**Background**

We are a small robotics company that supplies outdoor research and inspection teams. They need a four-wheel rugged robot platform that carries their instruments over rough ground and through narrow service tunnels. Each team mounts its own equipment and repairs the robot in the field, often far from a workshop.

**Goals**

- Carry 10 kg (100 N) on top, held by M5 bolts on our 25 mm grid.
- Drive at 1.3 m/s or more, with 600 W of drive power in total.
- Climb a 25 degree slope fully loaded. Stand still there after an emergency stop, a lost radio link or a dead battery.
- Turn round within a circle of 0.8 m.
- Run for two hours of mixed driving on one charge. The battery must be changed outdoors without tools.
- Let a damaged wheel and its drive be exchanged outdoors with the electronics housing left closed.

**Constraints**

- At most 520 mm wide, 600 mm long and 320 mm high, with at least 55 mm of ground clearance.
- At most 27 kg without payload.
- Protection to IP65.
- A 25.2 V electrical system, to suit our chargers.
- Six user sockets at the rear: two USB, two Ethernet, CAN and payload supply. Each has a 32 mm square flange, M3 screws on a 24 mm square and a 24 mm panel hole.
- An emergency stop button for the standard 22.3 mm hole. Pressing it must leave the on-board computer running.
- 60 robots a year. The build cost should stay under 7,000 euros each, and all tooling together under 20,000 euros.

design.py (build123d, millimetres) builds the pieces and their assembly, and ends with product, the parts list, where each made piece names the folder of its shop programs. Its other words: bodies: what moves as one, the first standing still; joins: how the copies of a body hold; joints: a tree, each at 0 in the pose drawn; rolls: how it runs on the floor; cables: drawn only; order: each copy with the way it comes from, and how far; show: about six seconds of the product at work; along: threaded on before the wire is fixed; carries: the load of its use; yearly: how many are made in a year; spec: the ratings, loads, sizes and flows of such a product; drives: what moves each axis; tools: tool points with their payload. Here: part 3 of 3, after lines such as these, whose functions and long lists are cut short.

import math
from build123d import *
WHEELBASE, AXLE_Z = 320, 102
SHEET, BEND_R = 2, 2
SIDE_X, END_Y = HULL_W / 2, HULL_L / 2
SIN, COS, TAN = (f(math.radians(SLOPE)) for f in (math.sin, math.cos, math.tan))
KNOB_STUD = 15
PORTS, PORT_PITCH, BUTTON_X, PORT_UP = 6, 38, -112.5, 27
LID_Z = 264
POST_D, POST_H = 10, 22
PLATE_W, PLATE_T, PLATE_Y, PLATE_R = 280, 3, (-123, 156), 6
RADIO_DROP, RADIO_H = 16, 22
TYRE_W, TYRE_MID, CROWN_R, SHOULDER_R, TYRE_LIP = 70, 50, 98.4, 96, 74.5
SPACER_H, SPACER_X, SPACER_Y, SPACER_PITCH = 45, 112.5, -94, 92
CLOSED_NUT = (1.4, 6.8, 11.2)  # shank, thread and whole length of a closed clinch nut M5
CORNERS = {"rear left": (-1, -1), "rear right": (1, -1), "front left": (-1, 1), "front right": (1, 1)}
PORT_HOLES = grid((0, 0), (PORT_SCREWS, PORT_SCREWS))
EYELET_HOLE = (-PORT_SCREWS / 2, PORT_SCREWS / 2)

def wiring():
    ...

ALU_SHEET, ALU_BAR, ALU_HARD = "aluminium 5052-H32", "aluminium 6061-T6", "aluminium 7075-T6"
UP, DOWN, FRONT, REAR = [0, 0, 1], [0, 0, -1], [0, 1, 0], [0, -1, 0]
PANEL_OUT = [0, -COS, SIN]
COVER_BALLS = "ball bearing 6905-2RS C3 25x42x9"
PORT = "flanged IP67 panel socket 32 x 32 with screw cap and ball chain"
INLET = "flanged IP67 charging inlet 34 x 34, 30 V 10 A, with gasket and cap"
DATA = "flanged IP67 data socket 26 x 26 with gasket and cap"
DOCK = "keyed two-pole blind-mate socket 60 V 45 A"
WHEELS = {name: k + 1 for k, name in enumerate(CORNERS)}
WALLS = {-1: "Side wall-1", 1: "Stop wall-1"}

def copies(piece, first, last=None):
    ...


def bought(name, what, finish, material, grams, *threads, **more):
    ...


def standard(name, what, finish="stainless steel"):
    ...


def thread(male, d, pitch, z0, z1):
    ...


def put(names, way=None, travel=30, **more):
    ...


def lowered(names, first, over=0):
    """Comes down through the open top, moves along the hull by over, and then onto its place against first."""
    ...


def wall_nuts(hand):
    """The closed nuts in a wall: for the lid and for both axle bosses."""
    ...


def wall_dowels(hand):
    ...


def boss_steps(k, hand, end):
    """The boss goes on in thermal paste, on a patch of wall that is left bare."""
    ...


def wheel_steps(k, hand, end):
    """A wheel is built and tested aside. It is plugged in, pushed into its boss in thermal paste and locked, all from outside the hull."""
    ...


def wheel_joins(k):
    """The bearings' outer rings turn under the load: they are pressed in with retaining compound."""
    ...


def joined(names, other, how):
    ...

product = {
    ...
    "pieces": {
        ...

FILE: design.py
        **bought("Hub plug", "sealing disc DIN 470 16", "stainless steel", "stainless steel 304", 2),
        **bought("Key", "parallel key DIN 6885 A 5x5x8", "steel", "steel C45", 1),
        **bought("Bearing inner ring", "BEARING 6001", "steel", "bearing steel 100Cr6", 6),
        **bought("Bearing outer ring", "BEARING 6001", "steel", "bearing steel 100Cr6", 16),  # with balls, cage and seals
        **bought("Cover bearing inner ring", COVER_BALLS, "steel", "bearing steel 100Cr6", 13),
        **bought("Cover bearing outer ring", COVER_BALLS, "steel", "bearing steel 100Cr6", 29),
        **standard("Axle O-ring", "ORING 25x1.5", "black rubber"),
        **standard("Boss O-ring", "ORING 34x2", "black rubber"), **standard("Cover O-ring", "ORING 124x1.5", "black rubber"),

        **bought("Lid gasket", "self-adhesive hollow D seal 3.6 x 4, EPDM sponge, 40 N a metre, joined to a ring", "black foam", "foam", 6),

        **standard("Flange O-ring", "ORING 19x1", "black rubber"), **standard("Stop button O-ring", "ORING 24x1.5", "black rubber"),
        **standard("Stud O-ring", "ORING 13x1.5", "black rubber"), **standard("Coaxial O-ring", "ORING 8x1.5", "black rubber"),
        **bought("Port socket", PORT, "chrome", "zinc", 30, thread(True, 24, 1.5, 5, 16)),
        **bought("Port cap", PORT, "#26262c plastic", "PA6", 6, thread(False, 24, 1.5, 5, 16)),
        **bought("Cap chain", PORT, "stainless steel", "stainless steel 304", 2),
        **bought("Charge inlet", INLET, "chrome", "zinc", 42), **bought("Charge inlet gasket", INLET, "#1f6fc0 plastic", "silicone", 2),
        **bought("Charge inlet cap", INLET, "#1f6fc0 plastic", "silicone", 6),
        **bought("Data socket", DATA, "chrome", "zinc", 24), **bought("Data socket cap", DATA, "black rubber", "silicone", 3),
        **bought("Data socket gasket", DATA, "black rubber", "silicone", 0.6),
        **bought("Power button", "latching push-button switch 19 mm IP67, 36 V 10 A, ring lamp", "stainless steel", "stainless steel 304", 22,
                 thread(True, 19, 1, 0, -16)),
        **bought("Power button nut", "panel nut M19x1", "nickel", "brass C360", 3, thread(False, 19, 1, 0, 3)),
        **bought("Stop button", "emergency stop switch 22 mm IP65, normally closed, 24 V 6 A", "red plastic", "PA6", 40, thread(True, 22, 1, 0, -14)),
        **bought("Stop button nut", "panel nut M22x1", "black plastic", "PA6", 2, thread(False, 22, 1, 0, 5)),
        **bought("Star knob", "star knob 21 with stud M5x15", "black plastic", "PA6-GF30", 7, thread(True, 5, 0.8, 0, -KNOB_STUD)),
        **bought("Vent", "membrane vent M12x1.5 IP67", "black plastic", "PA6", 3, thread(True, 12, 1.5, 0, -10)),
        **bought("Antenna", "satellite puck antenna 48 x 15, stud M12x1.5", "black plastic", "ASA", 45, thread(True, 12, 1.5, 0, -12)),
        **bought("Coaxial socket", "SMA bulkhead socket 1/4-36", "gold", "brass C360", 4, thread(True, 6.35, 0.706, -SHEET, 9.5)),
        **bought("Coaxial nut", "SMA nut 1/4-36", "gold", "brass C360", 0.6, thread(False, 6.35, 0.706, 0, 3)),

        **bought("Battery", "lithium-ion battery pack 7S3P 25.2 V 15 Ah, 45 A, with protection board and thermistor", "#23262b plastic", "PC-ABS V0", 1850),
        **bought("Battery socket", DOCK, "yellow plastic", "PA6", 10), **bought("Battery contact", DOCK, "gold", "brass C360", 4),
        **bought("Motor driver", "dual brushless servo driver 24 V, 2 x 10 A, 20 A peak, CAN, enable input, two brake outputs, brake chopper", "black paint", ALU_BAR, 300),
        **bought("Thermal pad", "thermal pad 150 x 97 x 1", "#8fa6c0 plastic", "silicone", 28),
        **bought("Brake resistor", "flat aluminium-cased brake resistor 10 ohm 100 W, with thermal switch and lead", "gold", ALU_BAR, 100),
        **bought("Resistor pad", "thermal pad 100 x 44 x 1", "#8fa6c0 plastic", "silicone", 8),
        **bought("Computer", "fanless computer 12 V 15 W", "dark grey paint", ALU_BAR, 320),
        **bought("Inertial sensor", "nine-axis inertial sensor module 5 V 0.3 W, USB", "orange plastic", "ABS", 15),
        **bought("Converter", "DC converter 24 V to 12 V 3 A", "aluminium", ALU_BAR, 100),
        **bought("Fuse block", "fuse block 32 V with 40 A main fuse, 10 A branch fuse and negative bus", "black plastic", "PA6-GF30 V0", 70),
        **bought("Contactor", "contactor 50 A, coil 24 V 2 W", "grey plastic", "PA6-GF30 V0", 100),
        **bought("Radio", "radio and satellite receiver module 5 V 3 W", "grey paint", ALU_BAR, 110),
        **bought("Grommet", "rubber grommet 28 x 34 x 2", "black rubber", "rubber EPDM", 3),

        **bought("Tray spacer", "hexagon spacer M4 x 45, tapped through", "aluminium", ALU_BAR, 4, thread(False, 4, 0.7, 0, SPACER_H)),
        **bought("Radio spacer", "hexagon spacer M5 x 16, tapped through", "aluminium", ALU_BAR, 2, thread(False, 5, 0.8, 0, RADIO_DROP)),
        **standard("Screw M3x8", "ISO4762 M3x8"), **standard("Screw M4x20", "ISO4762 M4x20"), **standard("Screw M5x8", "ISO4762 M5x8"),
        **standard("Screw M5x20", "ISO4762 M5x20"), **standard("Pan screw M3x8", "ISO7045 M3x8"),
        **standard("Button screw M4x10", "ISO7380 M4x10"), **standard("Sunk screw M4x10", "ISO10642 M4x10"), **standard("Pan screw M3x10", "ISO7045 M3x10"),
        **standard("Sunk screw M3x8", "ISO10642 M3x8"), **standard("Set screw M8x20", "ISO4026 M8x20"), **standard("Dowel", "ISO2338 3x8"),
        **bought("Closed nut M5", "closed-end self-clinching nut M5", "stainless steel", "stainless steel 303", 1.7,
                 thread(False, 5, 0.8, -CLOSED_NUT[0], CLOSED_NUT[1] - CLOSED_NUT[0])),
        **standard("Thin nut M12", "ISO4035 M12x1.5"), **standard("Lock nut", "ISO10511 M4"),
        **standard("Clinch nut M3", "CLINCH M3"), **standard("Clinch nut M4", "CLINCH M4"),
        **standard("Stud", "STUD M4x12"), **standard("Standoff", "STANDOFF M3x10"), **standard("Stop washer", "ISO7089 M5"),
    },
    "bodies": {
        "hull": ["Tub-1"],
        **{f"{name} wheel": [f"{piece}-{k}" for piece in ("Wheel shell", "Magnet ring", "Tyre", "Cover O-ring", "Motor cover", "Lip seal", "Encoder ring",
                                                          "Bearing outer ring", "Cover bearing outer ring", "Brake hub", "Brake disc", "Hub plug")]
           + copies("Sunk screw M3x8", 3 * k - 2, 3 * k) + copies("Button screw M4x10", 6 * k - 5, 6 * k) for name, k in WHEELS.items()},
    },
    "joins": [
        *joined(WALLS.values(), "Tub-1", "weld"),  # TIG, in a jig that holds the walls by their pilot bores; tight all along, ground flush
        # Self-clinching parts lock by cold flow of the sheet; in hull and lid the powder coat then closes the joint
        *joined(copies("Stud", 1, 16), "Tub-1", "press"),
        *joined(copies("Stud", 17, 28) + copies("Standoff", 1, 5) + copies("Clinch nut M4", 1, 4), "Electronics tray-1", "press"),
        *joined(copies("Stud", 29, 30), "Battery tray-1", "press"),
        *[join for hand, wall in WALLS.items() for join in joined(wall_nuts(hand), wall, "press") + joined(wall_dowels(hand), wall, "glue")],
        *joined(copies("Closed nut M5", 7, 10), "Hatch frame-1", "press"),
        *joined(copies("Clinch nut M3", 1, 8), "Lid-1", "press"),
        *joined(["Hatch stiffener-1", "Hatch gasket-1"] + copies("Stop washer", 1, 4), "Hatch-1", "glue"),
        *joined(copies("Battery pad", 1, 2), "Hatch stiffener-1", "glue"),
        *[["Lid gasket-1", rim, "glue"] for rim in ("Tub-1", *WALLS.values())],
        *joined(["Hatch frame-1", "Port nut plate-1"], "Tub-1", "glue"),  # bedded in polyurethane sealant
        # Screws that pass the skin have sealant under the head. All screws have a medium threadlocker, and both let go under a key
        *joined(copies("Screw M5x8", 1, 8), "Tub-1", "glue"),
        *joined(copies("Screw M5x8", 15, 18) + copies("Button screw M4x10", 25, 32), "Lid-1", "glue"),
        *joined(copies("Sunk screw M4x10", 1, 2), WALLS[-1], "glue"), *joined(copies("Sunk screw M4x10", 3, 4), WALLS[1], "glue"),
        *joined(copies("Pan screw M3x8", 1, 4), "Charge inlet-1", "glue"), *joined(copies("Pan screw M3x8", 5, 8), "Data socket-1", "glue"),
        *[[f"Pan screw M3x10-{4 * k + i + 1}", f"{'Cap chain' if p == EYELET_HOLE else 'Port socket'}-{k + 1}", "glue"]
          for k in range(PORTS) for i, p in enumerate(PORT_HOLES)],
        *[join for k in WHEELS.values() for join in wheel_joins(k)],
    ],
    "joints": [{"name": name, "type": "hinge", "on": "hull", "moves": f"{name} wheel",
                "at": [hand * (SIDE_X + TYRE_MID), end * WHEELBASE / 2, AXLE_Z], "axis": [-1, 0, 0]} for name, (hand, end) in CORNERS.items()],
    "drives": [{"joint": name, "by": [f"Stator core-{k}", f"Magnet ring-{k}"], "rated": 6.5, "peak": 13, "speed": 870, "brake": True}
               for name, k in WHEELS.items()],
    "rolls": {"along": FRONT, "wheels": [[name, f"Tyre-{k}"] for name, k in WHEELS.items()]},
    "tools": [{"on": "Payload plate-1", "at": [0, 2.5, LID_Z + POST_H + PLATE_T], "payload_kg": 10}],
    "carries": [{"on": ["Payload plate-1"], "newtons": 100}],
    # Rails
    #   25 V, 40 A: battery, socket, fuse block (6 mm2, red and black); on through the contactor to both drivers (4 mm2, each limited to 20 A).
    #   25 V, 10 A: branch fuse to the controller board, ahead of the contactor. Through the power button its fuses feed the payload
    #               port (5 A) and the converter, logic and stop loop (5 A).
    #   25 V, 2.5 A: the enable rail, from the stop loop through the stop button and the board's enable transistor. It alone feeds the
    #               four brakes, the drivers' enable inputs, the contactor's coil and the precharge resistor.
    #   29.4 V, 3 A: charging inlet, through a diode and a 5 A fuse. The inlet is dead when unplugged, and a charger on it blocks the drives.
    #   12 V, 3 A:  converter to the computer, which feeds the USB ports and the inertial sensor.
    #   5 V, 1 A and 3.3 V: regulators on the controller board, for the radio and the board's own chips.
    # Loads and inputs
    #   Each motor: one channel of its axle's driver, by the orange three-core lead (1 mm2 FEP, 8 A rated, 16 A peak) and the wheel's plug.
    #   Each sensor board (Hall latches, encoder, thermistor): 5 V and inputs of the same channel, by eight cores of the grey lead.
    #   Each brake: that channel's brake output (0.5 A, then half voltage), by two cores of the grey lead; brown inside the wheel.
    #   Brake resistors: one on each driver's chopper, by the white leads, with their thermal switches; 180 W in all at 30 V, against
    #               120 W when it runs down 25 degrees with a full pack. A driver's fault closes its brakes.
    #   Drivers: CAN from the controller board, green; enable rail, violet.
    #   Contactor: the board's coil transistor, by a yellow lead. The board first charges the drivers through 10 ohm (violet, fused with 5 A
    #               at the post) and closes at nine tenths of the pack's voltage. The same lead shows a welded contact, which blocks the start.
    #   Stop button: normally closed, by a yellow lead. It cuts the enable rail, so that the brakes close, the drivers are disabled and the
    #               contactor opens; the computer stays on. A wireless stop, a lost link, the power button and a dead pack do the same.
    #   Radio: antenna and SMA socket by coaxial leads, Ethernet to the computer, supply and receiver channel from the board.
    # Battery, driver supply and the phases inside the wheels are single cores; each other lead holds all the cores of its circuit.
    "cables": wiring(),
    "order": [
        # Studs and nuts are pressed in before the hull is welded and coated
        put("Tub-1"), put(copies("Stud", 1, 16), DOWN, 20),
        *[step for hand, wall in WALLS.items() for step in (
            {"group": wall.lower(), "steps": [put(wall), put(wall_nuts(hand), [-hand, 0, 0], 10)]}, put(f"@{wall.lower()}", [hand, 0, 0]))],
        {"group": "frame", "steps": [put("Hatch frame-1"), put(copies("Closed nut M5", 7, 10), FRONT, 10)]},
        lowered("@frame", [0, 52 * SIN, 52 * COS], 65), put(copies("Screw M5x8", 1, 8), REAR, 20),
        lowered("Port nut plate-1", [0, 80 * COS, -80 * SIN]), put(copies("Port gasket", 1, PORTS), PANEL_OUT, 10),
        *[put([f"{piece}-{k + 1}" for piece in ("Port socket", "Port cap", "Cap chain")], PANEL_OUT, 50) for k in range(PORTS)],
        put(copies("Pan screw M3x10", 1, 4 * PORTS), PANEL_OUT, 40),
        put("Flange O-ring-1", PANEL_OUT), put("Power button-1", PANEL_OUT, 45), lowered("Power button nut-1", [0, 70 * COS, -70 * SIN]),
        *[step for name, k in WHEELS.items() for step in boss_steps(k, *CORNERS[name])],
        put(copies("Thermal pad", 1, 2) + copies("Resistor pad", 1, 2), UP, 210),  # on patches of floor that are left bare
        put(copies("Motor driver", 1, 2) + copies("Brake resistor", 1, 2), UP, 210), put(copies("Lock nut", 1, 12), UP, 210),
        put(copies("Tray spacer", 1, 4), UP, 210),
        {"group": "battery tray", "steps": [put("Battery tray-1"), put(copies("Stud", 29, 30), REAR, 20),
                                            put(["Battery socket-1"] + copies("Battery contact", 1, 2), FRONT, 25),
                                            put(copies("Lock nut", 25, 26), FRONT, 15)]},  # tightened with a pack plugged in
        lowered("@battery tray", [0, 0, 15], 80),
        lowered(["Battery rail-1", "Left battery rail-1"], [0, 0, 5], 70), put(copies("Screw M4x20", 1, 4), UP, 160),
        *[step for name, k in WHEELS.items() for step in wheel_steps(k, *CORNERS[name])],
        *[lowered(wall_dowels(hand), [-hand * 10, 0, 0]) for hand in WALLS],
        {"group": "electronics", "steps": [
            put("Electronics tray-1"), put(copies("Stud", 17, 28) + copies("Standoff", 1, 5), DOWN, 20),
            put(copies("Clinch nut M4", 1, 2), [1, 0, 0], 10), put(copies("Clinch nut M4", 3, 4), [-1, 0, 0], 10),
            put(copies("Grommet", 1, 2), UP, 15),
            put(["Computer-1", "Inertial sensor-1", "Converter-1", "Fuse block-1", "Contactor-1"], UP, 25), put(copies("Lock nut", 13, 24), UP, 15),
            put("Controller board-1", UP), put(copies("Screw M3x8", 9, 13), UP, 15)]},
        put("@electronics", UP, 100),
        put(copies("Sunk screw M4x10", 1, 2), [-1, 0, 0], 12), put(copies("Sunk screw M4x10", 3, 4), [1, 0, 0], 12),
        put("Stop button O-ring-1", [1, 0, 0]), put("Stop button-1", [1, 0, 0], 50), lowered("Stop button nut-1", [-45, 0, 0]),
        put("Lid gasket-1", UP, 10),
        {"group": "lid", "steps": [
            put("Lid-1"), put(copies("Clinch nut M3", 1, 8), DOWN, 10),
            put(copies("Stud O-ring", 1, 2), UP), put(["Vent-1", "Antenna-1"], UP, 20), put(copies("Thin nut M12", 1, 2), DOWN, 20),
            put("Coaxial O-ring-1", DOWN), put("Coaxial socket-1", DOWN, 20), put("Coaxial nut-1", UP, 20),
            put(["Charge inlet-1", "Charge inlet gasket-1", "Charge inlet cap-1"], UP),
            put(["Data socket-1", "Data socket gasket-1", "Data socket cap-1"], UP),
            put(copies("Pan screw M3x8", 1, 8), UP, 30),
            put(copies("Post", 1, 8), UP), put(copies("Button screw M4x10", 25, 32), DOWN, 20),
            put(copies("Radio spacer", 1, 4), DOWN), put(copies("Screw M5x8", 15, 18), UP, 15),
            put("Radio-1", DOWN), put(copies("Screw M5x8", 19, 22), DOWN, 30)]},
        put("@lid", UP, 60),
        put(copies("Screw M5x8", 9, 11), [-1, 0, 0], 20), put(copies("Screw M5x8", 12, 14), [1, 0, 0], 20),
        put("Payload plate-1", UP), put(copies("Sunk screw M4x10", 5, 12), UP, 20),
        put("Battery-1", REAR, 210),
        {"group": "hatch", "steps": [put("Hatch-1"), put(["Hatch stiffener-1", "Hatch gasket-1"] + copies("Stop washer", 1, 4), FRONT, 15),
                                     put(copies("Battery pad", 1, 2), FRONT, 15)]},
        put("@hatch", REAR, 40), put(copies("Star knob", 1, 4), REAR, 20),
    ],
    "show": [
        {"move": {"roll": 700}, "seconds": 2},
        {"move": {"roll": -350}, "seconds": 2.5},
        {"move": {"roll": 0}, "seconds": 1.5},
    ],
    "spec": {"size": [468, 524, 289], "grams": 24000, "volts": 25.2, "watts": 600, "ip": 65,
             "loads": [{"on": "Payload plate-1", "newtons": 100, "way": DOWN}]},
}
